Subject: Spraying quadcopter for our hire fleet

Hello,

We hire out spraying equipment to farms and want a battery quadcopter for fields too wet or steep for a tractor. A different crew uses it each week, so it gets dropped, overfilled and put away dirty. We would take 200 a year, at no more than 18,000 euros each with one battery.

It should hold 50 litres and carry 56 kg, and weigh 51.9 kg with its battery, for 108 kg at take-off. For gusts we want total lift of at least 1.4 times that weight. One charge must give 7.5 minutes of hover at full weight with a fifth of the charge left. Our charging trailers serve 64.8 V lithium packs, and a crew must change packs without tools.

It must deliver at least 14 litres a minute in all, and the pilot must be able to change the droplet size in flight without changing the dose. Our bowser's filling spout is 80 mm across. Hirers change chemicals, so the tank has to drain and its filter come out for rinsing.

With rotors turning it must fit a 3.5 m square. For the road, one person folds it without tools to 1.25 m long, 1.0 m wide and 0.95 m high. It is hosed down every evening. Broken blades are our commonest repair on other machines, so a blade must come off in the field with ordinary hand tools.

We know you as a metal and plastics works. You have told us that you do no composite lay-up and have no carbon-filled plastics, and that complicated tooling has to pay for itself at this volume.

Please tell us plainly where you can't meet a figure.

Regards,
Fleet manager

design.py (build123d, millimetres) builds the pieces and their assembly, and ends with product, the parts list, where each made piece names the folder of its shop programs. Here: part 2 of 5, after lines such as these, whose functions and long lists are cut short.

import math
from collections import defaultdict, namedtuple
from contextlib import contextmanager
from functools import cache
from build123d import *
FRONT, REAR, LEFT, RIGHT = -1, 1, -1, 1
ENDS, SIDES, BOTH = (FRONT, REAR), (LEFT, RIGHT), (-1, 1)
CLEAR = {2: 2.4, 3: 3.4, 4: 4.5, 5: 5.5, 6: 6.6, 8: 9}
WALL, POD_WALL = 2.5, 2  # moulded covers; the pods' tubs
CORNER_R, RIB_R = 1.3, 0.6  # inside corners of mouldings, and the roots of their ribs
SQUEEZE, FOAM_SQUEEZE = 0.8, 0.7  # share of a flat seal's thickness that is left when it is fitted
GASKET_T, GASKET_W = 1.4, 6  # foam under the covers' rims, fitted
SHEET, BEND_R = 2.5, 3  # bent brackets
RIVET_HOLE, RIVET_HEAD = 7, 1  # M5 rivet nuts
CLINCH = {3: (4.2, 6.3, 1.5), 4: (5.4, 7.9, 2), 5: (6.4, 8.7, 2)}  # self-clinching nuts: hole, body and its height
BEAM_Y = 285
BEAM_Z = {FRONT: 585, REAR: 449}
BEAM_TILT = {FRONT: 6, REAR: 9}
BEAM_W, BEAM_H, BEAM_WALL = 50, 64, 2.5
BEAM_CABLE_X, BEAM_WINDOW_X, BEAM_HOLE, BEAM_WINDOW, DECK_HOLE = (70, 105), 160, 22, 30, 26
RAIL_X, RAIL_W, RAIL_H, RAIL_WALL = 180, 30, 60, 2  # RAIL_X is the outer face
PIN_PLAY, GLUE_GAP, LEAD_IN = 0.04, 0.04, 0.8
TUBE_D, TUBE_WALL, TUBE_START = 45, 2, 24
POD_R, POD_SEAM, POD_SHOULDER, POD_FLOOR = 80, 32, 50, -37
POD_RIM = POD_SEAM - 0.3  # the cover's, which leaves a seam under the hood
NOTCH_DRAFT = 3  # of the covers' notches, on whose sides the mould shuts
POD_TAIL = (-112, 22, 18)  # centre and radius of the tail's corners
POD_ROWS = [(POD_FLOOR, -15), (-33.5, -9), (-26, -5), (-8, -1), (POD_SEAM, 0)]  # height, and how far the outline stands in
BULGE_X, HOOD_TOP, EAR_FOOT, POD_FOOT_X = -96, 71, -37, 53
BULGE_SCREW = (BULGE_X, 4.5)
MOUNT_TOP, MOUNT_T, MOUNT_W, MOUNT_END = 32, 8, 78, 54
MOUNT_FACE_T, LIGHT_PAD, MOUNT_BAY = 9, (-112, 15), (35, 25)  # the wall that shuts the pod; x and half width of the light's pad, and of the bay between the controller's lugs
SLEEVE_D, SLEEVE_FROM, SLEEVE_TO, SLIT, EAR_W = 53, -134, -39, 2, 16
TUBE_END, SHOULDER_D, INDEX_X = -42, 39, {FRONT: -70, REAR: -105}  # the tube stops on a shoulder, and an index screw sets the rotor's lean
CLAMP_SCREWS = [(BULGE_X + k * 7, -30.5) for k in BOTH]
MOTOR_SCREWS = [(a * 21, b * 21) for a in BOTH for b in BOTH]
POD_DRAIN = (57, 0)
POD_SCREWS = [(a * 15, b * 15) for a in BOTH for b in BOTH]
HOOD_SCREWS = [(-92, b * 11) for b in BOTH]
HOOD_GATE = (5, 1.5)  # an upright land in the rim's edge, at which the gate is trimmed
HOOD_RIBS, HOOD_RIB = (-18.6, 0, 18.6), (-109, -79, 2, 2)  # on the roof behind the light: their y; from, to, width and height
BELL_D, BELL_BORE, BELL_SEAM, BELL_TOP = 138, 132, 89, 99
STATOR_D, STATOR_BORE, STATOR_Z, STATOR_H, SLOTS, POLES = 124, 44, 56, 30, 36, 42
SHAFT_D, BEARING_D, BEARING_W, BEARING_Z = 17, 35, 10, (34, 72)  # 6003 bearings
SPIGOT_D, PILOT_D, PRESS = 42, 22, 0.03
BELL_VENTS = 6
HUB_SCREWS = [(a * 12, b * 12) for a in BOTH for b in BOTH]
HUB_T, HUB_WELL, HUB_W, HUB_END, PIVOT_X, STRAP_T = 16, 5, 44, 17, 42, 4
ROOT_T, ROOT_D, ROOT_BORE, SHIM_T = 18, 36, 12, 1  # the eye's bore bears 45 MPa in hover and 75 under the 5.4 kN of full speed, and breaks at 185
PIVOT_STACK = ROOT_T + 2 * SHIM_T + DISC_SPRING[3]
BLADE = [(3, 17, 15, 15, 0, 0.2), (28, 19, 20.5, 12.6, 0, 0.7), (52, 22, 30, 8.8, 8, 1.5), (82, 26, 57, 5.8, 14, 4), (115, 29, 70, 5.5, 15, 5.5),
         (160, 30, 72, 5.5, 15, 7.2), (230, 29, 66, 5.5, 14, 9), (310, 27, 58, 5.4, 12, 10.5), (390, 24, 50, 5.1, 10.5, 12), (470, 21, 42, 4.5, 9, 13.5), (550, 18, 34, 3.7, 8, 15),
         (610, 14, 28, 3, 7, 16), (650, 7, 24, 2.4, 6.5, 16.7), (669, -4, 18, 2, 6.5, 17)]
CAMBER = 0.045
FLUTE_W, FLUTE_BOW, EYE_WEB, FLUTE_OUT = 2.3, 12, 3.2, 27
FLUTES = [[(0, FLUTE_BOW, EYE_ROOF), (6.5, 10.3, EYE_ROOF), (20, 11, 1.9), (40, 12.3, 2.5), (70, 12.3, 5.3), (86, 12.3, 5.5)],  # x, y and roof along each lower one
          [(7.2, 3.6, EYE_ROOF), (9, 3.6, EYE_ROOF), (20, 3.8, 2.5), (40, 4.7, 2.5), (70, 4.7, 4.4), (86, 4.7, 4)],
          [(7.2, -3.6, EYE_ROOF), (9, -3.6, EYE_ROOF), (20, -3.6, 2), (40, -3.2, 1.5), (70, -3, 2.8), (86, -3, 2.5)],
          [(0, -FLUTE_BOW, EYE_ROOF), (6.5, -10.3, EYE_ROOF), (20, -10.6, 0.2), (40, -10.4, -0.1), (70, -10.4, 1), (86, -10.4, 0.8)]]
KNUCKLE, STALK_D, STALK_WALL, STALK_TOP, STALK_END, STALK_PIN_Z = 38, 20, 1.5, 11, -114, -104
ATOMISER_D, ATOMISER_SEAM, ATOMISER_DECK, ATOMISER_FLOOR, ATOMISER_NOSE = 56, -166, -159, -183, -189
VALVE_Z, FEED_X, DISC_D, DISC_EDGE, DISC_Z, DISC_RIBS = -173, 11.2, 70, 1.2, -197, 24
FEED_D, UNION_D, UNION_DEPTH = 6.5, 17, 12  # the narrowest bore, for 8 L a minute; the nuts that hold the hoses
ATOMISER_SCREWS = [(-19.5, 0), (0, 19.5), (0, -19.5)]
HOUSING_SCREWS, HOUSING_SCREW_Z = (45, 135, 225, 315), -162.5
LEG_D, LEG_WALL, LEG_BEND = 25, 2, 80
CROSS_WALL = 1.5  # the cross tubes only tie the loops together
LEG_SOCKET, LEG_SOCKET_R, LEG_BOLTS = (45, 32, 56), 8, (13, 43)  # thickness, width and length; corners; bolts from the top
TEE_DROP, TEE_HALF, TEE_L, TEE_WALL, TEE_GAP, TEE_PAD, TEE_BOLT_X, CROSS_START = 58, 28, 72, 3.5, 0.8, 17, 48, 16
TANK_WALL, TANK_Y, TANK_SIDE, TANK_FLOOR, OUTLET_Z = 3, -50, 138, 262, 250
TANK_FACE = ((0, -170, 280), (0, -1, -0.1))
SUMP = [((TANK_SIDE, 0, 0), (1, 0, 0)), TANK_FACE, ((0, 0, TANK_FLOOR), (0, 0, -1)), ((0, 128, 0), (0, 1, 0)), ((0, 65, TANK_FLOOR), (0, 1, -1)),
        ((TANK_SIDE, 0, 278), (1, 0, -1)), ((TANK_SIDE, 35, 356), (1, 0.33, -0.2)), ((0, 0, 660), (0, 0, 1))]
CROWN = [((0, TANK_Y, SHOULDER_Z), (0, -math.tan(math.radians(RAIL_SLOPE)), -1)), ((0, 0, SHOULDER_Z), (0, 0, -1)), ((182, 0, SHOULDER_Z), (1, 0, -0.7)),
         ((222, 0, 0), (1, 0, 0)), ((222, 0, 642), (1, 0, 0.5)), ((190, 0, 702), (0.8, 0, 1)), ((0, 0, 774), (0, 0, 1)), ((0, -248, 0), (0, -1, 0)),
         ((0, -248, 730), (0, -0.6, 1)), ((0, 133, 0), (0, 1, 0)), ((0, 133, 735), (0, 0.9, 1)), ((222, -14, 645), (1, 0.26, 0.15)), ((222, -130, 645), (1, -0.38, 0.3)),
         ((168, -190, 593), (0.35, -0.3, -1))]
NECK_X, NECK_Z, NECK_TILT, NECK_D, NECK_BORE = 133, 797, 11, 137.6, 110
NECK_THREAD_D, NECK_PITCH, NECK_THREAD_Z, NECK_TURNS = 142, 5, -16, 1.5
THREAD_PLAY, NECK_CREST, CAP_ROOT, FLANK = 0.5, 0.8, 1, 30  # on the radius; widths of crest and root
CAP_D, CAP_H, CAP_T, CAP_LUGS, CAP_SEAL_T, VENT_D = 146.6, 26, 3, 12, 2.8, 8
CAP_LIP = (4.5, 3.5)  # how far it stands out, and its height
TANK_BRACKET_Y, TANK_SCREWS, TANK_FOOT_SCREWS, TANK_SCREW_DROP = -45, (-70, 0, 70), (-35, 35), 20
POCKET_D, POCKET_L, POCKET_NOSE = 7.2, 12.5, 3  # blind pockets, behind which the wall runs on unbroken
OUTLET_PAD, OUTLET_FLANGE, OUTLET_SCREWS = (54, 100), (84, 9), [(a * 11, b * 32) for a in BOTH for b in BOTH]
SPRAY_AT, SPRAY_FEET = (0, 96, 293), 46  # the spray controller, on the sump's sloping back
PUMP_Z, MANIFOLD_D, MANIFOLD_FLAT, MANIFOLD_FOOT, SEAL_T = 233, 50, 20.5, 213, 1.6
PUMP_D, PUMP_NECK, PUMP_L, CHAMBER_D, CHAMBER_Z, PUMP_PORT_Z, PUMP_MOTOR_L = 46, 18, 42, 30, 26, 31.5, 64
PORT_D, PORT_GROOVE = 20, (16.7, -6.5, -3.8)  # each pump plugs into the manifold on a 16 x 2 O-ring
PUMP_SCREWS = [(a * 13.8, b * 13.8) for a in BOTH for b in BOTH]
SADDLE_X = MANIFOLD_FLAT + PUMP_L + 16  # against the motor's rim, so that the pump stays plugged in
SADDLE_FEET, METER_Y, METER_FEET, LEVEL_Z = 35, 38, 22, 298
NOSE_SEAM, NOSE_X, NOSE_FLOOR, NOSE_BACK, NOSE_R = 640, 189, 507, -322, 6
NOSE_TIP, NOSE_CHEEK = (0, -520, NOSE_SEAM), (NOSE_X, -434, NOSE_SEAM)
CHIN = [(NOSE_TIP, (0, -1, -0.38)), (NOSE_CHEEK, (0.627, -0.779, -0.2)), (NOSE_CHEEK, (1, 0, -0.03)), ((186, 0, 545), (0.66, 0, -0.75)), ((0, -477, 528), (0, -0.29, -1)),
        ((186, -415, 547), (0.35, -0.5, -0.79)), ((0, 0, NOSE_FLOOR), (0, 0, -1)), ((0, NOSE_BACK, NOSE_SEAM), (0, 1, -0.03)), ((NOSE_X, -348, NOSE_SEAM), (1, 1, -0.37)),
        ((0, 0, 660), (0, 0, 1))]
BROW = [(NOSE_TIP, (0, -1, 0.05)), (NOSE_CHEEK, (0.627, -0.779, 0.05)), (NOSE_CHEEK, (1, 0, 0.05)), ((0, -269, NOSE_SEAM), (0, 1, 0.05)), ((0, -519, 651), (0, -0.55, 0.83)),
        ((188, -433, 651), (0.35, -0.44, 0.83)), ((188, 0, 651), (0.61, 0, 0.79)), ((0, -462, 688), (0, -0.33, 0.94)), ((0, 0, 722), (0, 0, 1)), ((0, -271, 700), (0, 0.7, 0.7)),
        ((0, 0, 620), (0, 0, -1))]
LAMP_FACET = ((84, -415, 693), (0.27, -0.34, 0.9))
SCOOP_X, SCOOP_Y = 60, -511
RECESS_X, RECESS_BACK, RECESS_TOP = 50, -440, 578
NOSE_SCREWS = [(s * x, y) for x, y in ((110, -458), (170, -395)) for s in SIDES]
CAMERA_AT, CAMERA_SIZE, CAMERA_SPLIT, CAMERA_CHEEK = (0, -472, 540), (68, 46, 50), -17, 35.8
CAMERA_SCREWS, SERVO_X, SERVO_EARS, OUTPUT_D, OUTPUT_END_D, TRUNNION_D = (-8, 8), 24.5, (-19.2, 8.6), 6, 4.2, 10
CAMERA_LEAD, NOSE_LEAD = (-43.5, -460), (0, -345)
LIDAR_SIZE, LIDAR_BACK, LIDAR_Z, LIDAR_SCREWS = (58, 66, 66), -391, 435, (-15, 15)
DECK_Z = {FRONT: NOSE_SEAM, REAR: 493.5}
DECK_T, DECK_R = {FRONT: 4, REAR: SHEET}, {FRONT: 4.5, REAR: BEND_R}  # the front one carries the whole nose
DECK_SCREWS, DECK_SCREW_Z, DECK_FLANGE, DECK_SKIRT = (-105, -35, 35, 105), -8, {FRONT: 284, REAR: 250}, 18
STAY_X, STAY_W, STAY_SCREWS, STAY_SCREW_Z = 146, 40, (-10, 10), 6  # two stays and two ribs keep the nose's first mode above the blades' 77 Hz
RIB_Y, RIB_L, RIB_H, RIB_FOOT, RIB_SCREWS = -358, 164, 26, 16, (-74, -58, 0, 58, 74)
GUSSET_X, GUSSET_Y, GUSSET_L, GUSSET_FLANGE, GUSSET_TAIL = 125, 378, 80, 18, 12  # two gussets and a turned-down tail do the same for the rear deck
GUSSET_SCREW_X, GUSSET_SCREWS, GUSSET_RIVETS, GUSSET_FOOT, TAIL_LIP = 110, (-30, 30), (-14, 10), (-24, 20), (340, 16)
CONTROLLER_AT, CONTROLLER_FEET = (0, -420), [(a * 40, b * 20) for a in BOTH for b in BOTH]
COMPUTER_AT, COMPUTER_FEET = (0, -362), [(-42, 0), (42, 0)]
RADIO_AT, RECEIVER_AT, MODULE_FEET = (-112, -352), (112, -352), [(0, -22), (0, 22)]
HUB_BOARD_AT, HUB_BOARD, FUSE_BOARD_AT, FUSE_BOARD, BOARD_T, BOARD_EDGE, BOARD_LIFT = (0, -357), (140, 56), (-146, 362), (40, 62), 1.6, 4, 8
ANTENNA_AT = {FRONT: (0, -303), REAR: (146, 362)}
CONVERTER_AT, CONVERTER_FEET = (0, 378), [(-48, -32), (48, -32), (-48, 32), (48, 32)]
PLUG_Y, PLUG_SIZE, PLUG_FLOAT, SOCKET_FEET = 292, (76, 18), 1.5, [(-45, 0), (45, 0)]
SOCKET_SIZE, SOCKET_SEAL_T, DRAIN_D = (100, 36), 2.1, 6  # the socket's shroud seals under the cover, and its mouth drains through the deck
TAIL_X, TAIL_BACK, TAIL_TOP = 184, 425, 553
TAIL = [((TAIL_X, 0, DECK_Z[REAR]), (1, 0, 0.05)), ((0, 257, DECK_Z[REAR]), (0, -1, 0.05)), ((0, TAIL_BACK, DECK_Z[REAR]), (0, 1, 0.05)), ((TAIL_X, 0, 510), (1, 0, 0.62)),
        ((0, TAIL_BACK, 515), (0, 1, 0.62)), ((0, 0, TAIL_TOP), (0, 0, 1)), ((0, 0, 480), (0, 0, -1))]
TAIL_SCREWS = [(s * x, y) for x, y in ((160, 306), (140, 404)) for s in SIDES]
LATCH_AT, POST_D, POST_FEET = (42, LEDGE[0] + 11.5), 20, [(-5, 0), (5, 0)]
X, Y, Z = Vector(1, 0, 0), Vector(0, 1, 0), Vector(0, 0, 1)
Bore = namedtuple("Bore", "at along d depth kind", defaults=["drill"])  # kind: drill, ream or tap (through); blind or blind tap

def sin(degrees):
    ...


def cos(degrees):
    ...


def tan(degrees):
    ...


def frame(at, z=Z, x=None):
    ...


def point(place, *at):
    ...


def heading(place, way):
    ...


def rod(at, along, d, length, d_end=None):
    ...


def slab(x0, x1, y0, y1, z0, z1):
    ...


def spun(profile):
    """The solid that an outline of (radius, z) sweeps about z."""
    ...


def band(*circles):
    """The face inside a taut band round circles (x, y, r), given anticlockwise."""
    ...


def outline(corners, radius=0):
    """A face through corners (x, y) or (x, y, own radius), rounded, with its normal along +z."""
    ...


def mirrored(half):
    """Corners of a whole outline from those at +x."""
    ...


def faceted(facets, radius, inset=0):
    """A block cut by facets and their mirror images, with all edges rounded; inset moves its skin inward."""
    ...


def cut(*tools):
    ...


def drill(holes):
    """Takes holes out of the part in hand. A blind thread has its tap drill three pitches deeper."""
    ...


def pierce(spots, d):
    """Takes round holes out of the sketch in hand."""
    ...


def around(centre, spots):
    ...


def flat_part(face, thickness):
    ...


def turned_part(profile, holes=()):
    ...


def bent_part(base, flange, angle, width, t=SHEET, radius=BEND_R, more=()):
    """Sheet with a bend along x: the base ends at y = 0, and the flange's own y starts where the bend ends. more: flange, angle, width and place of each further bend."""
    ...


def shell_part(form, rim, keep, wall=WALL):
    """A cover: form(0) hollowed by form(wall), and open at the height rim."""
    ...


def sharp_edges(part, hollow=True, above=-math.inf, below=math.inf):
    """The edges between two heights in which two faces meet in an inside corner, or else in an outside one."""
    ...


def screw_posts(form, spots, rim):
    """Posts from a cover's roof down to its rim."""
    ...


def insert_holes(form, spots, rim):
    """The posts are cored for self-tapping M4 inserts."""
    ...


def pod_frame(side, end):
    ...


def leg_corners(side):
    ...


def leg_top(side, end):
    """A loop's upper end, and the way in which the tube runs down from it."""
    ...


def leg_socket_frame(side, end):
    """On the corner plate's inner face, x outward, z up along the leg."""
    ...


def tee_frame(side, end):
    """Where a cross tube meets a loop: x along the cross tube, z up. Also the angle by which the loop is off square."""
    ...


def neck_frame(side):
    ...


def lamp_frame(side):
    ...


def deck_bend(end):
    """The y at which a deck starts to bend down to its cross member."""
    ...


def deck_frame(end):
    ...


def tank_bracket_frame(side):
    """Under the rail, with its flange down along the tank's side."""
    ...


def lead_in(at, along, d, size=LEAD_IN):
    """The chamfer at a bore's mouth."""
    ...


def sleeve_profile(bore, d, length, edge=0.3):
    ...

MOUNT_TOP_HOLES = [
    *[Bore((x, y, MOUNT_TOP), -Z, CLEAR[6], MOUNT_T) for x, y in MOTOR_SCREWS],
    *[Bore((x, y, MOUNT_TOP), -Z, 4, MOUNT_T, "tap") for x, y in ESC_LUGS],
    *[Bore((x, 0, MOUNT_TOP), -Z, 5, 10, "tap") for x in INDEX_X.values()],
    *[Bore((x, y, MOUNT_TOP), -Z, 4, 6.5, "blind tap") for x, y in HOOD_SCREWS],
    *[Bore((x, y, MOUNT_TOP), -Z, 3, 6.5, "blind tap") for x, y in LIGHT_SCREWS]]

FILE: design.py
CLAMP_HOLES = [hole for x, z in CLAMP_SCREWS for hole in (Bore((x, EAR_W / 2, z), -Y, CLEAR[5], EAR_W / 2), Bore((x, 0, z), -Y, 5, EAR_W / 2, "tap"))]
BULGE_THREAD = Bore((*BULGE_SCREW, EAR_FOOT), Z, 3, 7, "blind tap")
MOUNT_SEAT = Bore((SLEEVE_FROM, 0, 0), X, TUBE_D + 0.05, TUBE_END - SLEEVE_FROM)


@cache
def mount_body(stock=0):
    r, top, (pad, pad_w), (bay, bay_w) = SLEEVE_D / 2, MOUNT_TOP + stock, LIGHT_PAD, MOUNT_BAY
    with BuildPart() as mount:
        add(rod((SLEEVE_FROM, 0, 0), X, SLEEVE_D, SLEEVE_TO - SLEEVE_FROM))
        add([slab(SLEEVE_FROM, SLEEVE_FROM + MOUNT_FACE_T, -r, r, 0, top), slab(SLEEVE_FROM, pad, -pad_w, pad_w, 0, top)])
        add([slab(-99, -85, -18, 18, 0, top), slab(-54, SLEEVE_TO, -r, r, 0, top), slab(pad, -54, -7, 7, 0, top)])
        with BuildSketch(Plane.XY.offset(MOUNT_TOP - MOUNT_T)):
            w = MOUNT_W / 2
            half = [(SLEEVE_TO, r), (-26, w, 12), (MOUNT_END, w, 8), (MOUNT_END, bay_w, 4), (bay, bay_w, 10)]
            add(outline(half + [(c[0], -c[1], *c[2:]) for c in half[::-1]]))
        extrude(amount=MOUNT_T + stock)
        for y in (r, 4 - r):
            with BuildSketch(Plane.XZ.offset(-y)):  # gussets under the motor's table
                Polygon((SLEEVE_TO, 0), (-28, MOUNT_TOP - MOUNT_T), (SLEEVE_TO, MOUNT_TOP - MOUNT_T), align=None)
            extrude(amount=4)
        with BuildSketch(Plane.XZ):
            add(outline([(BULGE_X - 14, -15), (BULGE_X - 14, EAR_FOOT, 5), (BULGE_X + 14, EAR_FOOT, 5), (BULGE_X + 14, -15)]))
        extrude(amount=EAR_W / 2, both=True)
    return mount.part


def make_motor_mount():
    with BuildPart() as mount:
        add(mount_body())
        drill([MOUNT_SEAT, Bore((TUBE_END, 0, 0), X, SHOULDER_D, SLEEVE_TO - TUBE_END), Bore((0, 0, MOUNT_TOP), -Z, SPIGOT_D, MOUNT_T)])
        cut(lead_in(*MOUNT_SEAT[:3]))
        cut(slab(SLEEVE_FROM, SLEEVE_TO, -SLIT / 2, SLIT / 2, -40, 0))
        drill([*MOUNT_TOP_HOLES, *CLAMP_HOLES, BULGE_THREAD])
    return mount.part


def pod_outline(z, grow):
    x, y, r = POD_TAIL
    return Pos(0, 0, z) * band((0, 0, POD_R + grow), (x, y, r + grow), (x, -y, r + grow))


@cache
def pod_form(inset):
    (_, floor), (z, grow), *rest = POD_ROWS[:-1]
    rows = [(POD_FLOOR + inset, floor + inset * 0.73), (z + inset * 0.7, grow + inset * 0.25), *rest, (POD_SEAM + 1 + inset, (1 + inset) / 40)]
    with BuildPart() as form:
        loft([pod_outline(z, grow - inset) for z, grow in rows], ruled=True)
        add(Pos(BULGE_X, 0, 0) * spun([(0, -22), (26 - inset, -22), (25 - inset, -38 + inset / 4), (22 - inset * 0.85, -45 + inset * 0.55), (17 - inset * 0.5, -49.5 + inset * 0.9),
                                       (11, -51 + inset), (0, -51 + inset)]))
        add(rod((POD_FOOT_X, 0, POD_FLOOR - 4 + inset), Z, 19 - inset * 0.8, 4.5, 26 - inset * 0.8))
        cut(rod((*BULGE_SCREW, EAR_FOOT - POD_WALL + inset), -Z, 7 + 2 * inset, 14, 8 + 2 * inset))
    return form.part


def pod_notch(reach=-140):
    r = SLEEVE_D / 2 + 0.5
    return Solid.extrude(Plane.YZ.offset(reach) * band((0, 0, r), (0, 70, r + 70 * sin(NOTCH_DRAFT))), X * (-114 - reach))


def make_pod_cover():
    with BuildPart() as cover:
        add(shell_part(pod_form, POD_RIM, Keep.BOTTOM, POD_WALL))
        cut(pod_notch())
        drill([Bore((*BULGE_SCREW, EAR_FOOT), -Z, CLEAR[3], POD_WALL), Bore((*POD_DRAIN, POD_FLOOR - 4), Z, 7, POD_WALL)])
        with BuildSketch(Plane.XY.offset(POD_FLOOR)):  # cooling slots
            with Locations([(x, s * 46) for x in (-24, -12, 0, 12, 24) for s in BOTH]):
                SlotOverall(20, 6, rotation=90)
            with Locations([(38, y) for y in (-30, -18, 18, 30)]):
                SlotOverall(20, 6)
            with Locations(POD_SCREWS):
                Circle(CLEAR[4] / 2)
        extrude(amount=POD_WALL, mode=Mode.SUBTRACT)
    return cover.part


@cache
def hood_form(inset):
    box = lambda z, grow: Pos(0, 0, z) * band((-112, 20, 16 + grow), (-112, -20, 16 + grow), (-84, -26, 11 + grow), (-84, 26, 11 + grow))
    low = POD_SEAM - 1 - inset
    with BuildPart() as form:
        loft([pod_outline(low, 0.41 * (POD_SEAM - low) - inset * 1.08), pod_outline(POD_SHOULDER - inset, -7 - inset * 0.67)], ruled=True)
        loft([box(POD_SEAM, -inset), box(HOOD_TOP - 4 - inset / 2, -1.5 - inset), box(HOOD_TOP - inset, -5 - inset / 2)], ruled=True)
    return form.part


def hood_wells(grow):
    return [rod((x, y, MOUNT_TOP + WALL - grow), Z, 9 + 2 * grow, 40, 11.5 + 2 * grow) for x, y in HOOD_SCREWS]


def hood_notch(reach=-140):
    return Solid.extrude(Plane.YZ.offset(reach) * outline(mirrored([(28.5, 20), (27.4, 66.4, 3)])), X * (-112 - reach))


def make_pod_hood():
    with BuildPart() as hood:
        add(shell_part(hood_form, POD_SEAM, Keep.TOP))
        add([well.split(Plane.XY.offset(HOOD_TOP - 1), Keep.BOTTOM) for well in hood_wells(WALL)])
        cut(hood_notch(), rod((0, 0, POD_SHOULDER - 6), Z, BELL_D + 2.6, 7))
        fillet(sharp_edges(hood), CORNER_R)
        cut(*hood_wells(0))
        start, stop, wide, high = HOOD_RIB
        with BuildSketch(Plane.XY.offset(HOOD_TOP - 0.5)):
            with Locations([((start + stop) / 2, y) for y in HOOD_RIBS]):
                SlotOverall(stop - start, wide)
        extrude(amount=high + 0.5, taper=5)
        fillet(sharp_edges(hood), RIB_R)
        drill([Bore((x, y, MOUNT_TOP), Z, CLEAR[4], 4) for x, y in HOOD_SCREWS])
        add(slab(POD_R - 1.5, POD_R, -HOOD_GATE[0] / 2, HOOD_GATE[0] / 2, POD_SEAM, POD_SEAM + HOOD_GATE[1]))
    return hood.part


BASE_FLANGE, BASE_R, BASE_NECK_R, BASE_WAIST_R = MOUNT_TOP + 8, 36, 24, 16.3
BASE_TOP, BEARING_SEAT = BEARING_Z[1] + BEARING_W, BEARING_D - 0.02  # N7
MOTOR_BASE_PROFILE = [
    (BEARING_D / 2 + 0.5, MOUNT_TOP - 3), (SPIGOT_D / 2 - 0.52, MOUNT_TOP - 3), (SPIGOT_D / 2 - 0.02, MOUNT_TOP - 2.5), (SPIGOT_D / 2 - 0.02, MOUNT_TOP), (BASE_R - 0.5, MOUNT_TOP), (BASE_R, MOUNT_TOP + 0.5),
    (BASE_R, BASE_FLANGE - 1), (BASE_R - 1, BASE_FLANGE), (BASE_NECK_R, BASE_FLANGE), (BASE_NECK_R, STATOR_Z),
    ((STATOR_BORE - GLUE_GAP) / 2, STATOR_Z), ((STATOR_BORE - GLUE_GAP) / 2, BASE_TOP - 1.5), (STATOR_BORE / 2 - 0.6, BASE_TOP),
    (BEARING_D / 2 + 0.5, BASE_TOP), (BEARING_SEAT / 2, BASE_TOP - 0.5), (BEARING_SEAT / 2, BEARING_Z[1]), (BASE_WAIST_R, BEARING_Z[1]), (BASE_WAIST_R, BEARING_Z[0] + BEARING_W),
    (BEARING_SEAT / 2, BEARING_Z[0] + BEARING_W), (BEARING_SEAT / 2, MOUNT_TOP - 2.5)]
MOTOR_BASE_HOLES = [Bore((x, y, MOUNT_TOP), Z, 6, BASE_FLANGE - MOUNT_TOP, "tap") for x, y in MOTOR_SCREWS]


def make_motor_base():
    return turned_part(MOTOR_BASE_PROFILE, MOTOR_BASE_HOLES)


SHAFT_END, SHAFT_SEAT = BEARING_Z[0] + 0.3, SHAFT_D + 0.01  # k5
SHAFT_PROFILE = [(0, SHAFT_END), (SHAFT_D / 2 - 0.6, SHAFT_END), (SHAFT_SEAT / 2, SHAFT_END + 1.5), (SHAFT_SEAT / 2, BASE_TOP + 1), ((SHAFT_D + PRESS) / 2, BASE_TOP + 2), ((SHAFT_D + PRESS) / 2, BELL_TOP),
                 (PILOT_D / 2 - 0.02, BELL_TOP), (PILOT_D / 2 - 0.02, BELL_TOP + 3.5), (PILOT_D / 2 - 0.5, BELL_TOP + 4), (0, BELL_TOP + 4)]
SHAFT_THREAD = Bore((0, 0, SHAFT_END), Z, 6, 15, "blind tap")


def make_motor_shaft():
    return turned_part(SHAFT_PROFILE, [SHAFT_THREAD])


SHAFT_WASHER_PROFILE = sleeve_profile(CLEAR[6], 22, 3)
SPACER_PROFILE = sleeve_profile(SHAFT_D + 0.2, 22, BEARING_Z[1] - BEARING_Z[0] - BEARING_W)  # the shaft's screw clamps both inner rings through it


def make_bearing_spacer():
    return turned_part(SPACER_PROFILE)


def make_shaft_washer():
    return turned_part(SHAFT_WASHER_PROFILE)


BELL_PROFILE = [
    (SHAFT_D / 2, BASE_TOP + 0.3), (SHAFT_D / 2 + 0.3, BASE_TOP), (11, BASE_TOP), (11, 86), (BELL_BORE / 2 - 0.4, 86),
    (BELL_BORE / 2 - 0.02, 86.4), (BELL_BORE / 2 - 0.02, BELL_SEAM), (BELL_D / 2 - 0.5, BELL_SEAM), (BELL_D / 2, BELL_SEAM + 0.5), (BELL_D / 2, BELL_TOP - 1.5), (BELL_D / 2 - 1.5, BELL_TOP),
    (SHAFT_D / 2 + 0.7, BELL_TOP), (SHAFT_D / 2, BELL_TOP - 0.7)]
BELL_RECESS = (22, 63.5, 86, 96)  # radii and heights
BELL_HOLES = [Bore((x, y, BELL_TOP), -Z, 6, 13, "tap") for x, y in HUB_SCREWS]


def bell_vent():
    return outline([(32, -9), (56, -22), (56, 22), (32, 9)], 6)


def make_bell_cap():
    with BuildPart() as cap:
        add(turned_part(BELL_PROFILE, BELL_HOLES))
        inner, outer, low, high = BELL_RECESS
        cut(spun([(inner, low), (outer, low), (outer, high), (inner, high)]))
        with BuildSketch(Plane.XY.offset(BELL_TOP)):  # the spokes between the vents pump the cooling air
            with PolarLocations(0, BELL_VENTS):
                add(bell_vent())
        extrude(amount=-5, mode=Mode.SUBTRACT)
    return cap.part


RING_GROOVE = (72, 74, 0.6)
RING_SKIRT = (BELL_BORE / 2 + 1.2, STATOR_Z - 2)  # radius and height of the relief under the magnets, which leads them in
RING_PROFILE = [(BELL_BORE / 2, STATOR_Z - 0.8), RING_SKIRT, (RING_SKIRT[0], POD_SHOULDER + 0.3), (RING_SKIRT[0] + 0.3, POD_SHOULDER),
                (BELL_D / 2 - 0.5, POD_SHOULDER), (BELL_D / 2, POD_SHOULDER + 0.5), (BELL_D / 2, RING_GROOVE[0]), (BELL_D / 2 - RING_GROOVE[2], RING_GROOVE[0]),
                (BELL_D / 2 - RING_GROOVE[2], RING_GROOVE[1]), (BELL_D / 2, RING_GROOVE[1]), (BELL_D / 2, BELL_SEAM - 0.5), (BELL_D / 2 - 0.5, BELL_SEAM), (BELL_BORE / 2 + 0.4, BELL_SEAM), (BELL_BORE / 2, BELL_SEAM - 0.4)]


def make_flux_ring():
    return turned_part(RING_PROFILE)


# ---------------------------------------------------------------- rotor

HUB_WELL_X = 21
HUB_HOLES = [*[Bore((x, y, HUB_T - HUB_WELL), -Z, CLEAR[6], HUB_T - HUB_WELL) for x, y in HUB_SCREWS], *[Bore((s * PIVOT_X, 0, HUB_T), -Z, 8, HUB_T, "tap") for s in BOTH]]


def hub_face(waist, end):
    return band((PIVOT_X, 0, end), (0, 0, waist), (-PIVOT_X, 0, end), (0, 0, waist))


def make_rotor_hub():
    with BuildPart() as hub:
        extrude(hub_face(HUB_W / 2, HUB_END), HUB_T)
        cut(slab(-HUB_WELL_X, HUB_WELL_X, -HUB_W, HUB_W, HUB_T - HUB_WELL, HUB_T), rod((0, 0, 0), Z, PILOT_D, HUB_T))
        drill(HUB_HOLES)
    return hub.part


def strap_face():
    with BuildSketch() as strap:
        add(hub_face(18, 16))
        pierce([(s * PIVOT_X, 0) for s in BOTH], 8.4)
        SlotOverall(44, 14, mode=Mode.SUBTRACT)
    return strap.sketch


def make_hub_strap():
    return flat_part(strap_face(), STRAP_T)


BLADE_SLEEVE_PROFILE = sleeve_profile(8.2, ROOT_BORE - 0.25, PIVOT_STACK)  # the bolt clamps the strap on it


def make_blade_sleeve():
    return turned_part(BLADE_SLEEVE_PROFILE)


def camber_point(row, s, hand):
    """The middle of a blade's section, a share s of the chord behind the leading edge."""
    x, lead, trail, _, twist, rise = row
    y = lead - s * (lead + trail)
    return Vector(x, hand * y, rise + y * tan(twist) + 4 * CAMBER * (lead + trail) * min(max(x - 28, 0) / 87, 1) * s * (1 - s))


def aerofoil(row, hand):
    shares = (1, 0.85, 0.65, 0.45, 0.28, 0.14, 0.05, 0.012)
    stations = [(s, 1) for s in shares] + [(0, 0)] + [(s, -1) for s in shares[::-1]]
    points = [camber_point(row, s, hand) + Z * face * (1.3 * (row[3] - 0.4) * math.sqrt(s) * (1 - s) + 0.5 * s) for s, face in stations]
    return Wire([Edge.make_spline(points, parameters=[-face * math.sqrt(s) for s, face in stations]), Edge.make_line(points[-1], points[0])])


def blade_skin(hand):
    return Solid.make_loft([aerofoil(row, hand) for row in BLADE])


def blade_flutes(hand):
    def section(x, y, floor, face):
        return Wire.make_polygon([(x, hand * y + k * (FLUTE_W / 2 + out * tan(1)), floor + face * out) for k, out in ((-1, 13), (1, 13), (1, 0), (-1, 0))])
    bows = [Solid.revolve(Face(section(0, hand * FLUTE_BOW, face * EYE_WEB / 2, face)), 180, Axis.Z) for face in BOTH]
    upper = [[*[(x, y, roof + EYE_WEB) for x, y, roof in flute[:3]], (FLUTE_OUT, flute[2][1], ROOT_T / 2)] for flute in FLUTES]
    return bows + [Solid.make_loft([section(*station, face) for station in flute], ruled=True) for face, flutes in ((-1, FLUTES), (1, upper)) for flute in flutes]


def make_blade(hand):
    """hand is 1 for a rotor that turns anticlockwise."""
    r, h = ROOT_D / 2, ROOT_T / 2
    with BuildPart() as blade:
        add(blade_skin(hand))
        add(spun([(0, -h), (r - 0.5, -h), (r, -1.3), (r, 1.3), (r - 0.5, h), (0, h)]))
        cut(rod((0, 0, -h), Z, ROOT_BORE, ROOT_T))
        cut(*blade_flutes(hand))
    return blade.part


# ---------------------------------------------------------------- atomiser

STALK_FOOT_PROFILE = [(0, -KNUCKLE - 13), (13.5, -KNUCKLE - 13), (17, -KNUCKLE - 6), (17, -KNUCKLE + 6), (13.5, -KNUCKLE + 13), (13.5, -4), (27, -4), (28, -3), (28, 0), (0, 0)]


def stalk_foot_holes():
    plumb = heading(pod_frame(RIGHT, REAR).inverse(), Z)
    return [Bore(Z * -KNUCKLE - plumb * 16, plumb, STALK_D + 0.1, 16 + STALK_TOP + 0.5, "blind"), Bore((0, 17, -KNUCKLE), -Y, 5, 34), *[Bore((x, y, 0), -Z, CLEAR[4], 4) for x, y in POD_SCREWS]]


def make_stalk_foot():
    return turned_part(STALK_FOOT_PROFILE, stalk_foot_holes())


STALK_WIRE_Z = -36
STALK_HOLES = [Bore((0, 10, 0), -Y, 5, 20), Bore((0, 10, STALK_PIN_Z), -Y, 4, 20), Bore((10, 0, STALK_WIRE_Z), -X, 10, 6)]


def make_stalk():
    r = STALK_D / 2
    return turned_part([(r - STALK_WALL, STALK_END), (r, STALK_END), (r, STALK_TOP), (r - STALK_WALL, STALK_TOP)], STALK_HOLES)


HOUSING_TOP = -96
HOUSING_PROFILE = [(ATOMISER_D / 2 - WALL, ATOMISER_SEAM), (ATOMISER_D / 2, ATOMISER_SEAM), (27.2, -123), (25.5, -119), (13.4, -110), (13, HOUSING_TOP),
                   (10.05, HOUSING_TOP), (10.3, -111), (23.7, -121), (24.7, -123.5)]
HOUSING_HOLES = [Bore((0, 14, STALK_PIN_Z), -Y, 4, 28), *[Bore((28 * cos(a), 28 * sin(a), HOUSING_SCREW_Z), (-cos(a), -sin(a), 0), CLEAR[3], 4) for a in HOUSING_SCREWS]]


def make_atomiser_housing():
    return turned_part(HOUSING_PROFILE, HOUSING_HOLES)


ATOMISER_BASE_PROFILE = [(6.5, ATOMISER_NOSE), (15.5, ATOMISER_NOSE), (16, ATOMISER_NOSE + 0.5), (16, ATOMISER_FLOOR), (25.5, ATOMISER_FLOOR), (ATOMISER_D / 2, ATOMISER_FLOOR + 2.5), (ATOMISER_D / 2, ATOMISER_SEAM),
                         (25.3, ATOMISER_SEAM), (25.3, ATOMISER_DECK - 0.8), (24.5, ATOMISER_DECK), (6.5, ATOMISER_DECK)]
ATOMISER_BASE_HOLES = [
    Bore((28, 0, VALVE_Z), -X, 10, 9, "blind tap"), Bore((28, 0, VALVE_Z), -X, FEED_D, 28 - FEED_X + 0.5, "blind"), Bore((FEED_X, 0, ATOMISER_NOSE), Z, FEED_D, VALVE_Z - ATOMISER_NOSE + 3.5, "blind"),
    *[Bore((x, y, ATOMISER_DECK), -Z, CLEAR[3], ATOMISER_DECK - ATOMISER_FLOOR) for x, y in ATOMISER_SCREWS],
    *[Bore((25.3 * cos(a), 25.3 * sin(a), HOUSING_SCREW_Z), (-cos(a), -sin(a), 0), 3, 7, "blind tap") for a in HOUSING_SCREWS]]


def make_atomiser_base():
    return turned_part(ATOMISER_BASE_PROFILE, ATOMISER_BASE_HOLES)


def d_shaft(d, z0, z1):
    """A round with one flat, which carries the torque."""
    return rod((0, 0, z0), Z, d, z1 - z0).cut(slab(d / 2 - 0.6, d, -d, d, z0, z1))


def make_spray_disc():
    r = DISC_D / 2
    with BuildPart() as disc:
        add(spun([(1.7, 0), (r - 0.1, 0), (r, DISC_EDGE), (16, 2), (5.6, 2), (5.2, 10), (1.7, 10)]))
        with BuildSketch(Plane.XY.offset(1)):  # ribs that part the liquid into threads
            with PolarLocations(26, DISC_RIBS):
                Rectangle(16, 1.2)
        extrude(amount=1.8)
        cut(Solid.make_loft([d_shaft(d, z, z + 1).faces().sort_by(Axis.Z)[0].outer_wire() for d, z in ((6.04, 2.5), (6.2, 10))], ruled=True))
    return disc.part


# ---------------------------------------------------------------- landing gear

def leg_holes(side):
    bolts = [leg_socket_frame(side, end) * Pos(0, 0, -drop) for end in ENDS for drop in LEG_BOLTS]
    tees = [tee_frame(side, end)[0] for end in ENDS]
    return [*[Bore(b.position, heading(b, -X), CLEAR[5], LEG_SOCKET[0]) for b in bolts], *[Bore(point(t, 0, 0, 14), heading(t, -Z), CLEAR[5], 28) for t in tees]]


def make_leg(side):
    top, down = leg_top(side, FRONT)
    with BuildPart() as leg:
        with BuildLine() as path:
            FilletPolyline(*leg_corners(side), radius=LEG_BEND)
        with BuildSketch(Plane(top, z_dir=down)):
            Circle(LEG_D / 2)
            Circle(LEG_D / 2 - LEG_WALL, mode=Mode.SUBTRACT)
        sweep(path=path.line)
        drill(leg_holes(side))
        for top, down in (leg_top(side, end) for end in ENDS):  # lead-ins
            cut(rod(top, down, LEG_D + 2, 1).cut(rod(top, down, LEG_D - 2 * LEAD_IN, 1, LEG_D - 2 * LEAD_IN + 2)))
    return leg.part


def leg_socket_holes(end):
    top, down = leg_top(RIGHT, end)
    into = leg_socket_frame(RIGHT, end).inverse()
    return [Bore(point(into, top - down * 4), heading(into, down), LEG_D + 0.2, LEG_SOCKET[2] + 9), *[Bore((0, 0, -drop), -X, CLEAR[5], LEG_SOCKET[0]) for drop in LEG_BOLTS]]


def make_leg_socket(end):
    thick, wide, long = LEG_SOCKET
    with BuildPart() as socket:
        with BuildSketch():
            with Locations((-thick / 2, 0)):
                RectangleRounded(thick, wide, LEG_SOCKET_R)
        extrude(amount=-long)
        drill(leg_socket_holes(end))
    return socket.part


def cross_tube_half(end):
    return tee_frame(RIGHT, end)[0].position.X - CROSS_START


def cross_tube_holes(end):
    return [Bore((s * (cross_tube_half(end) + CROSS_START - TEE_BOLT_X), 0, 14), -Z, CLEAR[5], 28) for s in SIDES]


def make_cross_tube(end):
    with BuildPart() as tube:
        with BuildSketch(Plane.YZ):
            Circle(LEG_D / 2)
            Circle(LEG_D / 2 - CROSS_WALL, mode=Mode.SUBTRACT)
        extrude(amount=cross_tube_half(end), both=True)
        drill(cross_tube_holes(end))
    return tube.part


def tee_skew(end, hand):
    return hand * abs(tee_frame(RIGHT, end)[1])

def tee_tubes(skew, d):
    along = Vector(sin(skew), cos(skew), 0)
    return [rod(along * -40, along, d, 80), rod((0, 0, 0), X, d + 0.01, TEE_L + 5)]


def make_tee(end, hand):
    """One half of a clamp between a loop and a cross tube."""
    skew, r = tee_skew(end, hand), LEG_D / 2 + TEE_WALL
    turn = lambda x, y: (x * cos(skew) + y * sin(skew), y * cos(skew) - x * sin(skew))
    plan = outline([turn(-r - 1, -TEE_HALF), turn(r + 1, -TEE_HALF), (TEE_L, -r - 1), (TEE_L, r + 1), turn(r + 1, TEE_HALF), turn(-r - 1, TEE_HALF)])
    with BuildPart() as tee:
        add(tee_tubes(skew, 2 * r))
        add(slab(-40, TEE_L + 5, -50, 50, -r - 1, TEE_WALL))
        add([rod((x, 0, 8), Z, 12.5, TEE_PAD - 8, 11) for x in (0, TEE_BOLT_X)])
        fillet(sharp_edges(tee, below=r - 2.5), TEE_WALL / 2)
        fillet(sharp_edges(tee), RIB_R)
        extrude(Pos(0, 0, TEE_GAP / 2) * plan, 20, taper=2, mode=Mode.INTERSECT)
        cut(*tee_tubes(skew, LEG_D))
        cut(*[rod((x, 0, 8), Z, CLEAR[5], 10) for x in (0, TEE_BOLT_X)])
    return tee.part


# ---------------------------------------------------------------- tank and pumps

def thread_piece(r, width, depth, z, degrees):
    """A stretch of right-hand thread from the height z up; it is width wide at the radius r, and widens inward over depth."""
    foot = width / 2 + depth * tan(FLANK)
    section = Face(Wire.make_polygon([(r, 0, z - width / 2), (r, 0, z + width / 2), (r - depth, 0, z + foot), (r - depth, 0, z - foot)]))
    return Solid.sweep(section, Edge.make_helix(NECK_PITCH, NECK_PITCH * degrees / 360, r, (0, 0, z)), is_frenet=True)


def neck_thread():
    """Six gaps a turn let the pressure off."""
    ridge = thread_piece(NECK_THREAD_D / 2, NECK_CREST, 2.5, NECK_THREAD_Z, 50)
    return [Pos(0, 0, k * NECK_PITCH / 6) * Rot(0, 0, 5 + 60 * k) * ridge for k in range(round(6 * NECK_TURNS))]


@cache
def tank_form(threaded=False):
    r = NECK_D / 2
    neck = spun([(0, -110), (r, -110), *([(r, -19), (r - 0.1, -3.5)] if threaded else [(r, -3.5)]), (r - 3.5, 0), (0, 0)])
    if threaded:
        neck = neck.fuse(*neck_thread())
    with BuildPart() as form:
        add([faceted(SUMP, 22), faceted(CROWN, 12), *[neck_frame(side) * neck for side in SIDES]])
        for z, grow in ((OUTLET_Z, 0), (OUTLET_Z + 20, 60)):
            with BuildSketch(Plane((0, TANK_Y, z))):
                SlotOverall(OUTLET_PAD[1] + grow, OUTLET_PAD[0] + grow, rotation=90)
        loft()
    return form.part.solid()


SPRAY_FRAME = frame(SPRAY_AT, (0, 1, -1), X) * Pos(0, 0, RIVET_HEAD)


def tank_inserts():
    """For the brackets and all that hangs on the tank: z points out of the wall."""
    (_, y, z), normal = TANK_FACE
    return {"bracket": [tank_bracket_frame(side) * frame((x, SHEET + BEND_R + RIVET_HEAD, SHEET + BEND_R + TANK_SCREW_DROP), -Y) for side in SIDES for x in TANK_SCREWS],
            "saddle": [frame((s * SADDLE_X, TANK_Y + k * SADDLE_FEET, TANK_FLOOR), -Z) for s in SIDES for k in BOTH],
            "meter": [frame((s * METER_FEET, METER_Y, TANK_FLOOR), -Z) for s in SIDES],
            "outlet": [frame((x, TANK_Y + y, OUTLET_Z), -Z) for x, y in OUTLET_SCREWS],
            "spray": [SPRAY_FRAME * Pos(s * SPRAY_FEET, 0, -RIVET_HEAD) for s in SIDES],
            "level": [frame((0, y + (LEVEL_Z - z) * normal[2], LEVEL_Z), normal, X)]}


def tank_holes():
    return [*[Bore(neck_frame(side).position, heading(neck_frame(side), -Z), NECK_BORE, 6) for side in SIDES], Bore((0, TANK_Y, OUTLET_Z), Z, 30.5, 6)]


def pocket_form(grow=0):
    body = rod((0, 0, 0), -Z, POCKET_D + 2 * grow, POCKET_L + grow)
    return body.fillet(POCKET_NOSE + grow, body.edges().sort_by(Axis.Z)[:1])


def tank_pockets():
    return [place * pocket_form() for places in tank_inserts().values() for place in places]


@cache
def tank_inside():
    """The melt lays itself over each pocket's pin as a rounded boss, a little thinner than the wall."""
    foot = rod((0, 0, 1 - TANK_WALL), -Z, POCKET_D + 2 * TANK_WALL + 4.4, 3, POCKET_D + 2 * TANK_WALL - 1.4)
    boss = pocket_form(TANK_WALL - 0.15).fuse(foot)
    return tank_form().offset_3d(None, -TANK_WALL, kind=Kind.ARC).cut(*[place * boss for places in tank_inserts().values() for place in places])


def make_tank():
    with BuildPart() as tank:
        add(tank_form(threaded=True))
        cut(tank_inside(), *tank_pockets())
        drill(tank_holes())
    return tank.part


CAP_ROOF = CAP_SEAL_T + CAP_T
CAP_RIM = CAP_ROOF - CAP_H
CAP_BORE, CAP_THREAD_R, CAP_RELIEF = NECK_D / 2 + THREAD_PLAY, NECK_THREAD_D / 2 + THREAD_PLAY, (-7, -2)
CAP_SEAL_ROOM, CAP_SEAL_EDGE = 141.4, CAP_SEAL_T - 0.6  # an undercut that grips the seal
CAP_CHAMFER = 2.3  # at both ends of the thread, past its root
CAP_INSIDE = [(CAP_BORE, CAP_SEAL_T), (CAP_BORE + 0.1, CAP_RIM + CAP_CHAMFER), (CAP_BORE + 0.1 + CAP_CHAMFER, CAP_RIM)]
CAP_THREAD_Z = NECK_THREAD_Z + (CAP_ROOT - NECK_CREST) / 2 + THREAD_PLAY * tan(FLANK) - 0.03  # its flank bears under the neck's


def cap_body(inside):
    r, (lip, high) = CAP_D / 2, CAP_LIP
    under = CAP_ROOF - high
    with BuildPart() as cap:
        add(spun([(VENT_D / 2, CAP_SEAL_T), *inside, (r, CAP_RIM), (r + 0.3, under), (r + lip, under), (r + lip - 0.1, CAP_ROOF - 1), (r + lip - 1.1, CAP_ROOF), (VENT_D / 2, CAP_ROOF)]))
        lug = Solid.make_loft([(Pos(0, 0, z) * band((r - 0.7, 0, 1.8 - lean), (r + 2.4 - 4 * lean, 0, 1.6 - lean))).outer_wire() for z, lean in ((CAP_RIM, 0.4), (under + 0.5, 0))], ruled=True)
        add([Rot(0, 0, 360 / CAP_LUGS * k + turn) * lug for k in range(CAP_LUGS) for turn in (-5, 5)])
    return cap.part


def make_cap():
    (low, high), r = CAP_RELIEF, CAP_THREAD_R + 0.1
    turn = thread_piece(CAP_THREAD_R, CAP_ROOT, 2.6, CAP_THREAD_Z, 360)
    with BuildPart() as cap:
        add(cap_body(CAP_INSIDE))
        cut(spun([(0, low - CAP_CHAMFER), (r - CAP_CHAMFER, low - CAP_CHAMFER), (r, low), (r, high), (0, high)]), rod((0, 0, high), Z, CAP_SEAL_ROOM, CAP_SEAL_EDGE - high))
        for k in range(4):
            cut(Pos(0, 0, (k - 2 + 1 / 6) * NECK_PITCH) * Rot(0, 0, 65) * turn)
    return cap.part


def ring_face(bore, d):
    with BuildSketch() as ring:
        Circle(d / 2)
        Circle(bore / 2, mode=Mode.SUBTRACT)
    return ring.sketch


CAP_SEAL, OUTLET_SEAL, OUTLET_SEAL_T = (116, CAP_SEAL_ROOM + 0.8), (30, 38), 2


def make_cap_seal():
    """Closed-cell sponge, which a hand's torque squeezes by a third."""
    return flat_part(ring_face(*CAP_SEAL), CAP_SEAL_T / FOAM_SQUEEZE)


def make_outlet_seal():
    return flat_part(ring_face(*OUTLET_SEAL), OUTLET_SEAL_T / SQUEEZE)


def tank_bracket_faces():
    with BuildSketch() as foot:
        add(outline(mirrored([(85, 0), (62, -32, 6)])))
        pierce([(x, TANK_SIDE + RIVET_HEAD + SHEET + BEND_R - RAIL_X + RAIL_W / 2) for x in TANK_FOOT_SCREWS], CLEAR[5])
    with BuildSketch() as flange:
        add(outline(mirrored([(85, 0), (85, TANK_SCREW_DROP + 10, 8)])))
        pierce([(x, TANK_SCREW_DROP) for x in TANK_SCREWS], CLEAR[5])
    return foot.sketch, flange.sketch, 90, 170


def make_tank_bracket():
    return bent_part(*tank_bracket_faces())


MANIFOLD_TOP, MANIFOLD_TIP, SEAL_FLOOR = OUTLET_Z - RIVET_HEAD, OUTLET_Z + TANK_WALL, OUTLET_Z - OUTLET_SEAL_T
FLANGE_FOOT, SEAL_ROOM = MANIFOLD_TOP - OUTLET_FLANGE[1], OUTLET_SEAL[1] + 2
MANIFOLD_PROFILE = [(9.25, MANIFOLD_FOOT), (MANIFOLD_D / 2 - 3, MANIFOLD_FOOT), (MANIFOLD_D / 2, MANIFOLD_FOOT + 3), (MANIFOLD_D / 2, FLANGE_FOOT), (OUTLET_FLANGE[0] / 2, FLANGE_FOOT),
                    (OUTLET_FLANGE[0] / 2, MANIFOLD_TOP), (15, MANIFOLD_TOP), (15, MANIFOLD_TIP - 1), (14, MANIFOLD_TIP), (9.25, MANIFOLD_TIP)]
MANIFOLD_HOLES = [Bore((x, y, MANIFOLD_TOP), -Z, CLEAR[5], OUTLET_FLANGE[1]) for x, y in OUTLET_SCREWS]
MANIFOLD_DRAIN = Bore((0, 0, MANIFOLD_FOOT), Z, 20, 9, "tap")
MANIFOLD_PORTS, PORT_MOUTH = [Bore((side * MANIFOLD_FLAT, 0, PUMP_Z), -X * side, PORT_D, MANIFOLD_FLAT, "ream") for side in SIDES], PORT_D + 2


def make_manifold():
    with BuildPart() as manifold:
        add(turned_part(MANIFOLD_PROFILE, [MANIFOLD_DRAIN, *MANIFOLD_PORTS, *MANIFOLD_HOLES]))
        extrude(Pos(0, 0, SEAL_FLOOR) * ring_face(OUTLET_SEAL[0], SEAL_ROOM), MANIFOLD_TOP - SEAL_FLOOR, mode=Mode.SUBTRACT)
        cut(*[rod(port.at, port.along, PORT_MOUTH, 2, PORT_MOUTH - 4) for port in MANIFOLD_PORTS])
        add(slab(-MANIFOLD_FLAT, MANIFOLD_FLAT, -50, 50, MANIFOLD_FOOT, MANIFOLD_TIP), mode=Mode.INTERSECT)
    return manifold.part


SPIGOT_R = PORT_D / 2 - 0.05
PUMP_PROFILE = [(6, -10), (SPIGOT_R - 0.7, -10), (SPIGOT_R, -8.5), (SPIGOT_R, PORT_GROOVE[1]), (PORT_GROOVE[0] / 2, PORT_GROOVE[1]), (PORT_GROOVE[0] / 2, PORT_GROOVE[2]),
                (SPIGOT_R, PORT_GROOVE[2]), (SPIGOT_R, 0), (14.5, 0), (15.5, 1), (15.5, PUMP_NECK),
                (PUMP_D / 2 - 0.5, PUMP_NECK), (PUMP_D / 2, PUMP_NECK + 0.5), (PUMP_D / 2, PUMP_L - 0.5), (PUMP_D / 2 - 0.5, PUMP_L),
                (CHAMBER_D / 2 + 0.5, PUMP_L), (CHAMBER_D / 2, PUMP_L - 1.2), (CHAMBER_D / 2, CHAMBER_Z), (6, CHAMBER_Z)]
PUMP_HOLES = [Bore((PUMP_D / 2, 0, PUMP_PORT_Z), -X, 10, 10, "tap"), *[Bore((x, y, PUMP_L), -Z, CLEAR[3], PUMP_L - PUMP_NECK) for x, y in PUMP_SCREWS]]


def make_pump_body():
    return turned_part(PUMP_PROFILE, PUMP_HOLES)


def make_impeller():
    with BuildPart() as impeller:
        with BuildSketch():  # six vanes, swept back
            Circle(4.2)
            with PolarLocations(0, 6):
                add(band((3, 1, 0.8), (12.4, -4.5, 0.7)))
        extrude(amount=7)
        add(rod((0, 0, 7), Z, CHAMBER_D - 2, 2))
        cut(d_shaft(5.2, 1.5, 9))
    return impeller.part


# ---------------------------------------------------------------- nose, tail and decks

def scoop(lean, grow):
    """The nose's middle stands back between its cheeks."""
    facets = [((0, SCOOP_Y, NOSE_SEAM), (0, 1, lean)), ((SCOOP_X, SCOOP_Y, NOSE_SEAM), (0.38, 1, lean)), ((0, -560, 0), (0, -1, 0)), ((0, 0, 480), (0, 0, -1)), ((0, 0, 700), (0, 0, 1))]
    return faceted(facets, 2, -grow)


def camera_recess(grow):
    floor, mouth = ((0, 0, 480), (0, 0, -1)), ((0, -560, 0), (0, -1, 0))
    bay = [((RECESS_X, 0, RECESS_TOP), (1, 0, 0.05)), ((0, RECESS_BACK, RECESS_TOP), (0, 1, 0.05)), ((0, 0, RECESS_TOP), (0, 0, 1)), floor, mouth]
    brow = [((RECESS_X - 1, 0, RECESS_TOP), (1, 0, 0.05)), ((0, -485, RECESS_TOP), (0, 1, 0.38)), ((0, 0, 618), (0, 0, 1)), ((0, 0, 560), (0, 0, -1)), mouth]
    return [faceted(bay, 3, -grow), faceted(brow, 2, -grow)]


@cache
def chin_form(inset):
    with BuildPart() as form:
        add(faceted(CHIN, NOSE_R, inset))
        cut(scoop(0.38, inset))
        cut(*camera_recess(inset))
        cut(*[rod((x, y, NOSE_SEAM - DECK_T[FRONT] - WALL + inset), -Z, 10 + 2 * inset, 140, 15 + 2 * inset) for x, y in NOSE_SCREWS])  # screw wells
        fillet(sharp_edges(form, hollow=not inset, below=NOSE_SEAM), CORNER_R)  # the shell's inside corners
    return form.part


CAMERA_FEET = [(s * (CAMERA_CHEEK - BEND_R - 8), CAMERA_AT[1] + 8 + y) for s in SIDES for y in CAMERA_SCREWS]
LIDAR_FEET = [(x, LIDAR_BACK + SHEET + BEND_R + 12) for x in LIDAR_SCREWS]


def deck_notch():
    """The back of the rim stands down under the deck."""
    depth, front, back = DECK_T[FRONT] + 0.4, -350, -280
    side = outline([(front, NOSE_SEAM - depth), (back, NOSE_SEAM - depth), (back, NOSE_SEAM), (front - depth * tan(NOTCH_DRAFT), NOSE_SEAM)])
    return Solid.extrude(Plane.YZ.offset(-220) * side, X * 440)


def make_lower_nose():
    with BuildPart() as nose:
        add(shell_part(chin_form, NOSE_SEAM, Keep.BOTTOM))
        cut(deck_notch())
        drill([*[Bore((x, y, NOSE_SEAM), -Z, CLEAR[4], DECK_T[FRONT] + WALL) for x, y in NOSE_SCREWS], *[Bore((x, y, RECESS_TOP), Z, CLEAR[3], WALL) for x, y in CAMERA_FEET],
               *[Bore((x, y, NOSE_FLOOR), Z, CLEAR[4], WALL) for x, y in LIDAR_FEET], Bore((*NOSE_LEAD, NOSE_FLOOR), Z, 14, WALL), Bore((*CAMERA_LEAD, RECESS_TOP), Z, 7, WALL)])
    return nose.part


@cache
def brow_form(inset):
    with BuildPart() as form:
        add(faceted([*BROW, LAMP_FACET], NOSE_R, inset))
        cut(scoop(-0.05, inset))
    return form.part


BROW_HOLES = [Bore(lamp_frame(side).position, heading(lamp_frame(side), -Z), 12, 5) for side in SIDES]


def make_upper_nose(drilled=True):
    with BuildPart() as nose:
        add(shell_part(brow_form, NOSE_SEAM + GASKET_T, Keep.TOP))
        add(screw_posts(brow_form, NOSE_SCREWS, NOSE_SEAM))
        fillet(sharp_edges(nose), CORNER_R)
        cut(*insert_holes(brow_form, NOSE_SCREWS, NOSE_SEAM))
        if drilled:
            drill(BROW_HOLES)
    return nose.part


def gasket_face(corners):
    """A frame inside corners (x, y, radius)."""
    rim = outline(corners)
    with BuildSketch() as gasket:
        add(rim)
        cut(Face(rim.outer_wire().offset_2d(-GASKET_W)))
    return gasket.sketch


def nose_gasket_face():
    tip, (x, y, _) = NOSE_TIP[1], NOSE_CHEEK
    return gasket_face(mirrored([(x, deck_bend(FRONT)[0], 7), (x, y, 7), (82.6, tip + 0.4, 7), (SCOOP_X, SCOOP_Y, 2)]))


def make_nose_gasket():
    return flat_part(nose_gasket_face(), GASKET_T / FOAM_SQUEEZE)


@cache
def tail_form(inset):
    wells = [rod((x, y, DECK_Z[REAR] + WALL - inset * 1.2), Z, 10 + 2 * inset, 70, 12.5 + 2 * inset) for x, y in TAIL_SCREWS]
    return faceted(TAIL, NOSE_R + 4, inset).cut(*wells)


TAIL_CORNERS = mirrored([(TAIL_X, TAIL[1][0][1], 10), (TAIL_X, TAIL_BACK, 10)])


def tail_gap():
    """The rim stands on a gasket, the screw wells on the deck."""
    return slab(-200, 200, 240, 440, DECK_Z[REAR], DECK_Z[REAR] + GASKET_T).cut(*pegs(TAIL_SCREWS, 19, DECK_Z[REAR], DECK_Z[REAR] + GASKET_T))


def make_rear_gasket():
    return flat_part(gasket_face(TAIL_CORNERS), GASKET_T / FOAM_SQUEEZE)


def socket_seal_face():
    with BuildSketch() as seal:
        RectangleRounded(*SOCKET_SIZE, 4)
        RectangleRounded(PLUG_SIZE[0] + 10, PLUG_SIZE[1] + 10, 5, mode=Mode.SUBTRACT)
    return seal.sketch


def make_socket_seal():
    return flat_part(socket_seal_face(), SOCKET_SEAL_T / FOAM_SQUEEZE)


def make_rear_cover():
    with BuildPart() as cover:
        add(shell_part(tail_form, DECK_Z[REAR], Keep.TOP))
        fillet(sharp_edges(cover), CORNER_R)
        cut(tail_gap())
        drill([Bore((x, y, DECK_Z[REAR]), Z, CLEAR[4], WALL) for x, y in TAIL_SCREWS])
        with BuildSketch(Plane.XY.offset(TAIL_TOP)):  # for the battery's plug and the latch post
            with Locations((0, PLUG_Y)):
                RectangleRounded(PLUG_SIZE[0] + 6, PLUG_SIZE[1] + 6, 3)
            with Locations(LATCH_AT):
                Circle(BEAM_HOLE / 2)
        extrude(amount=-WALL, mode=Mode.SUBTRACT)
    return cover.part


def board_feet(size):
    return [(a * (size[0] / 2 - BOARD_EDGE), b * (size[1] / 2 - BOARD_EDGE)) for a in BOTH for b in BOTH]


def deck_cable_holes(end):
    over_beam = [(x, end * BEAM_Y + (-8 if end == FRONT else -3)) for x in BEAM_CABLE_X]
    return [(s * x, y) for x, y in over_beam + ([(88, -402), (45, -474)] if end == FRONT else [(100, 322)]) for s in SIDES]


GUSSET_BOLTS = [(s * GUSSET_SCREW_X, GUSSET_Y + y) for s in SIDES for y in GUSSET_SCREWS]


def deck_faces(end):
    """The flat of a deck, drawn in the product's x and y and then laid out from its bend."""
    bend, screws = deck_bend(end)
    with BuildSketch() as deck:
        if end == FRONT:
            add(outline(mirrored([(NOSE_X, bend, 6), (NOSE_X, -349.5), (183, -349.5), (183, -430, 6), (100, -497, 6)])))
            pierce(NOSE_SCREWS + around(CONTROLLER_AT, CONTROLLER_FEET) + around(COMPUTER_AT, COMPUTER_FEET), CLEAR[4])
            pierce(around(RADIO_AT, MODULE_FEET) + around(RECEIVER_AT, MODULE_FEET) + around(HUB_BOARD_AT, board_feet(HUB_BOARD)), CLEAR[3])
            pierce([(s * STAY_X, RIB_Y + y) for s in SIDES for y in RIB_SCREWS], CLEAR[5])
        else:
            add(outline(mirrored([(TAIL_X, bend, 10), (TAIL_X, TAIL_BACK, 10)])))
            pierce(TAIL_SCREWS, CLINCH[4][0])
            pierce(around(CONVERTER_AT, CONVERTER_FEET) + around((0, PLUG_Y), SOCKET_FEET) + around(LATCH_AT, POST_FEET), CLEAR[4])
            pierce([(0, PLUG_Y)], DRAIN_D + 2)
            pierce(GUSSET_BOLTS, CLEAR[5])
            pierce(around(FUSE_BOARD_AT, board_feet(FUSE_BOARD)), CLEAR[3])
        pierce([ANTENNA_AT[end]], 12.5)
        pierce(deck_cable_holes(end), DECK_HOLE)
    with BuildSketch() as flange:
        add(outline(mirrored([(DECK_FLANGE[end] / 2, 0), (DECK_FLANGE[end] / 2, screws + DECK_SKIRT, 8)])))
        pierce([(x, screws) for x in DECK_SCREWS], CLEAR[5])
    face = deck_frame(end).inverse() * Pos(0, 0, DECK_Z[end]) * deck.sketch.face()
    lip = outline(mirrored([(TAIL_LIP[0] / 2, 0), (TAIL_LIP[0] / 2, TAIL_LIP[1], 8)])), 90, TAIL_LIP[0], Pos(0, bend - TAIL_BACK) * Rot(0, 0, 180)
    return -face, flange.sketch, 90 + end * BEAM_TILT[end], DECK_FLANGE[end], DECK_T[end], DECK_R[end], [lip] * (end == REAR)


def make_deck(end):
    return bent_part(*deck_faces(end))


def stay_bend():
    """The y at which a stay starts to bend down to the cross member's front."""
    tilt, rise = BEAM_TILT[FRONT], DECK_Z[FRONT] - DECK_T[FRONT] - SHEET - BEND_R - BEAM_Z[FRONT]
    shift = (BEND_R - BEAM_W / 2 - RIVET_HEAD - rise * sin(tilt)) / cos(tilt)
    return shift - BEAM_Y, rise * cos(tilt) - shift * sin(tilt) - STAY_SCREW_Z


def stay_frame(side):
    return frame((side * STAY_X, stay_bend()[0], DECK_Z[FRONT] - DECK_T[FRONT]), -Z, X)


def stay_nut():
    return 0, stay_bend()[0] - RIB_Y - RIB_SCREWS[3]


def stay_faces():
    drop = stay_bend()[1]
    with BuildSketch() as foot:
        add(outline(mirrored([(STAY_W / 2, 0), (STAY_W / 2, stay_nut()[1] - 8, 5)])))
        pierce([stay_nut()], CLINCH[5][0])
    with BuildSketch() as leg:
        add(outline(mirrored([(STAY_W / 2, 0), (STAY_W / 2, drop + 9, 5)])))
        pierce([(x, drop) for x in STAY_SCREWS], CLEAR[5])
    return foot.sketch, leg.sketch, 90 + BEAM_TILT[FRONT], STAY_W


def make_deck_stay():
    return bent_part(*stay_faces())


def rib_faces():
    half, high = RIB_L / 2, RIB_H - SHEET - BEND_R
    with BuildSketch() as foot:
        add(outline(mirrored([(half, 0), (half, -RIB_FOOT, 3)])))
        pierce([(x, -RIB_FOOT / 2) for x in RIB_SCREWS], CLEAR[5])
    return foot.sketch, outline(mirrored([(half, 0), (half, 8, 3), (half - 24, high, 10)])), 90, RIB_L


def make_deck_rib():
    return bent_part(*rib_faces())


def gusset_frame(side):
    """On the web's outer face, where it starts to bend in under the deck; y up."""
    return frame((side * GUSSET_X, GUSSET_Y, DECK_Z[REAR] - DECK_T[REAR] - SHEET - BEND_R), -X * side, -Y * side)
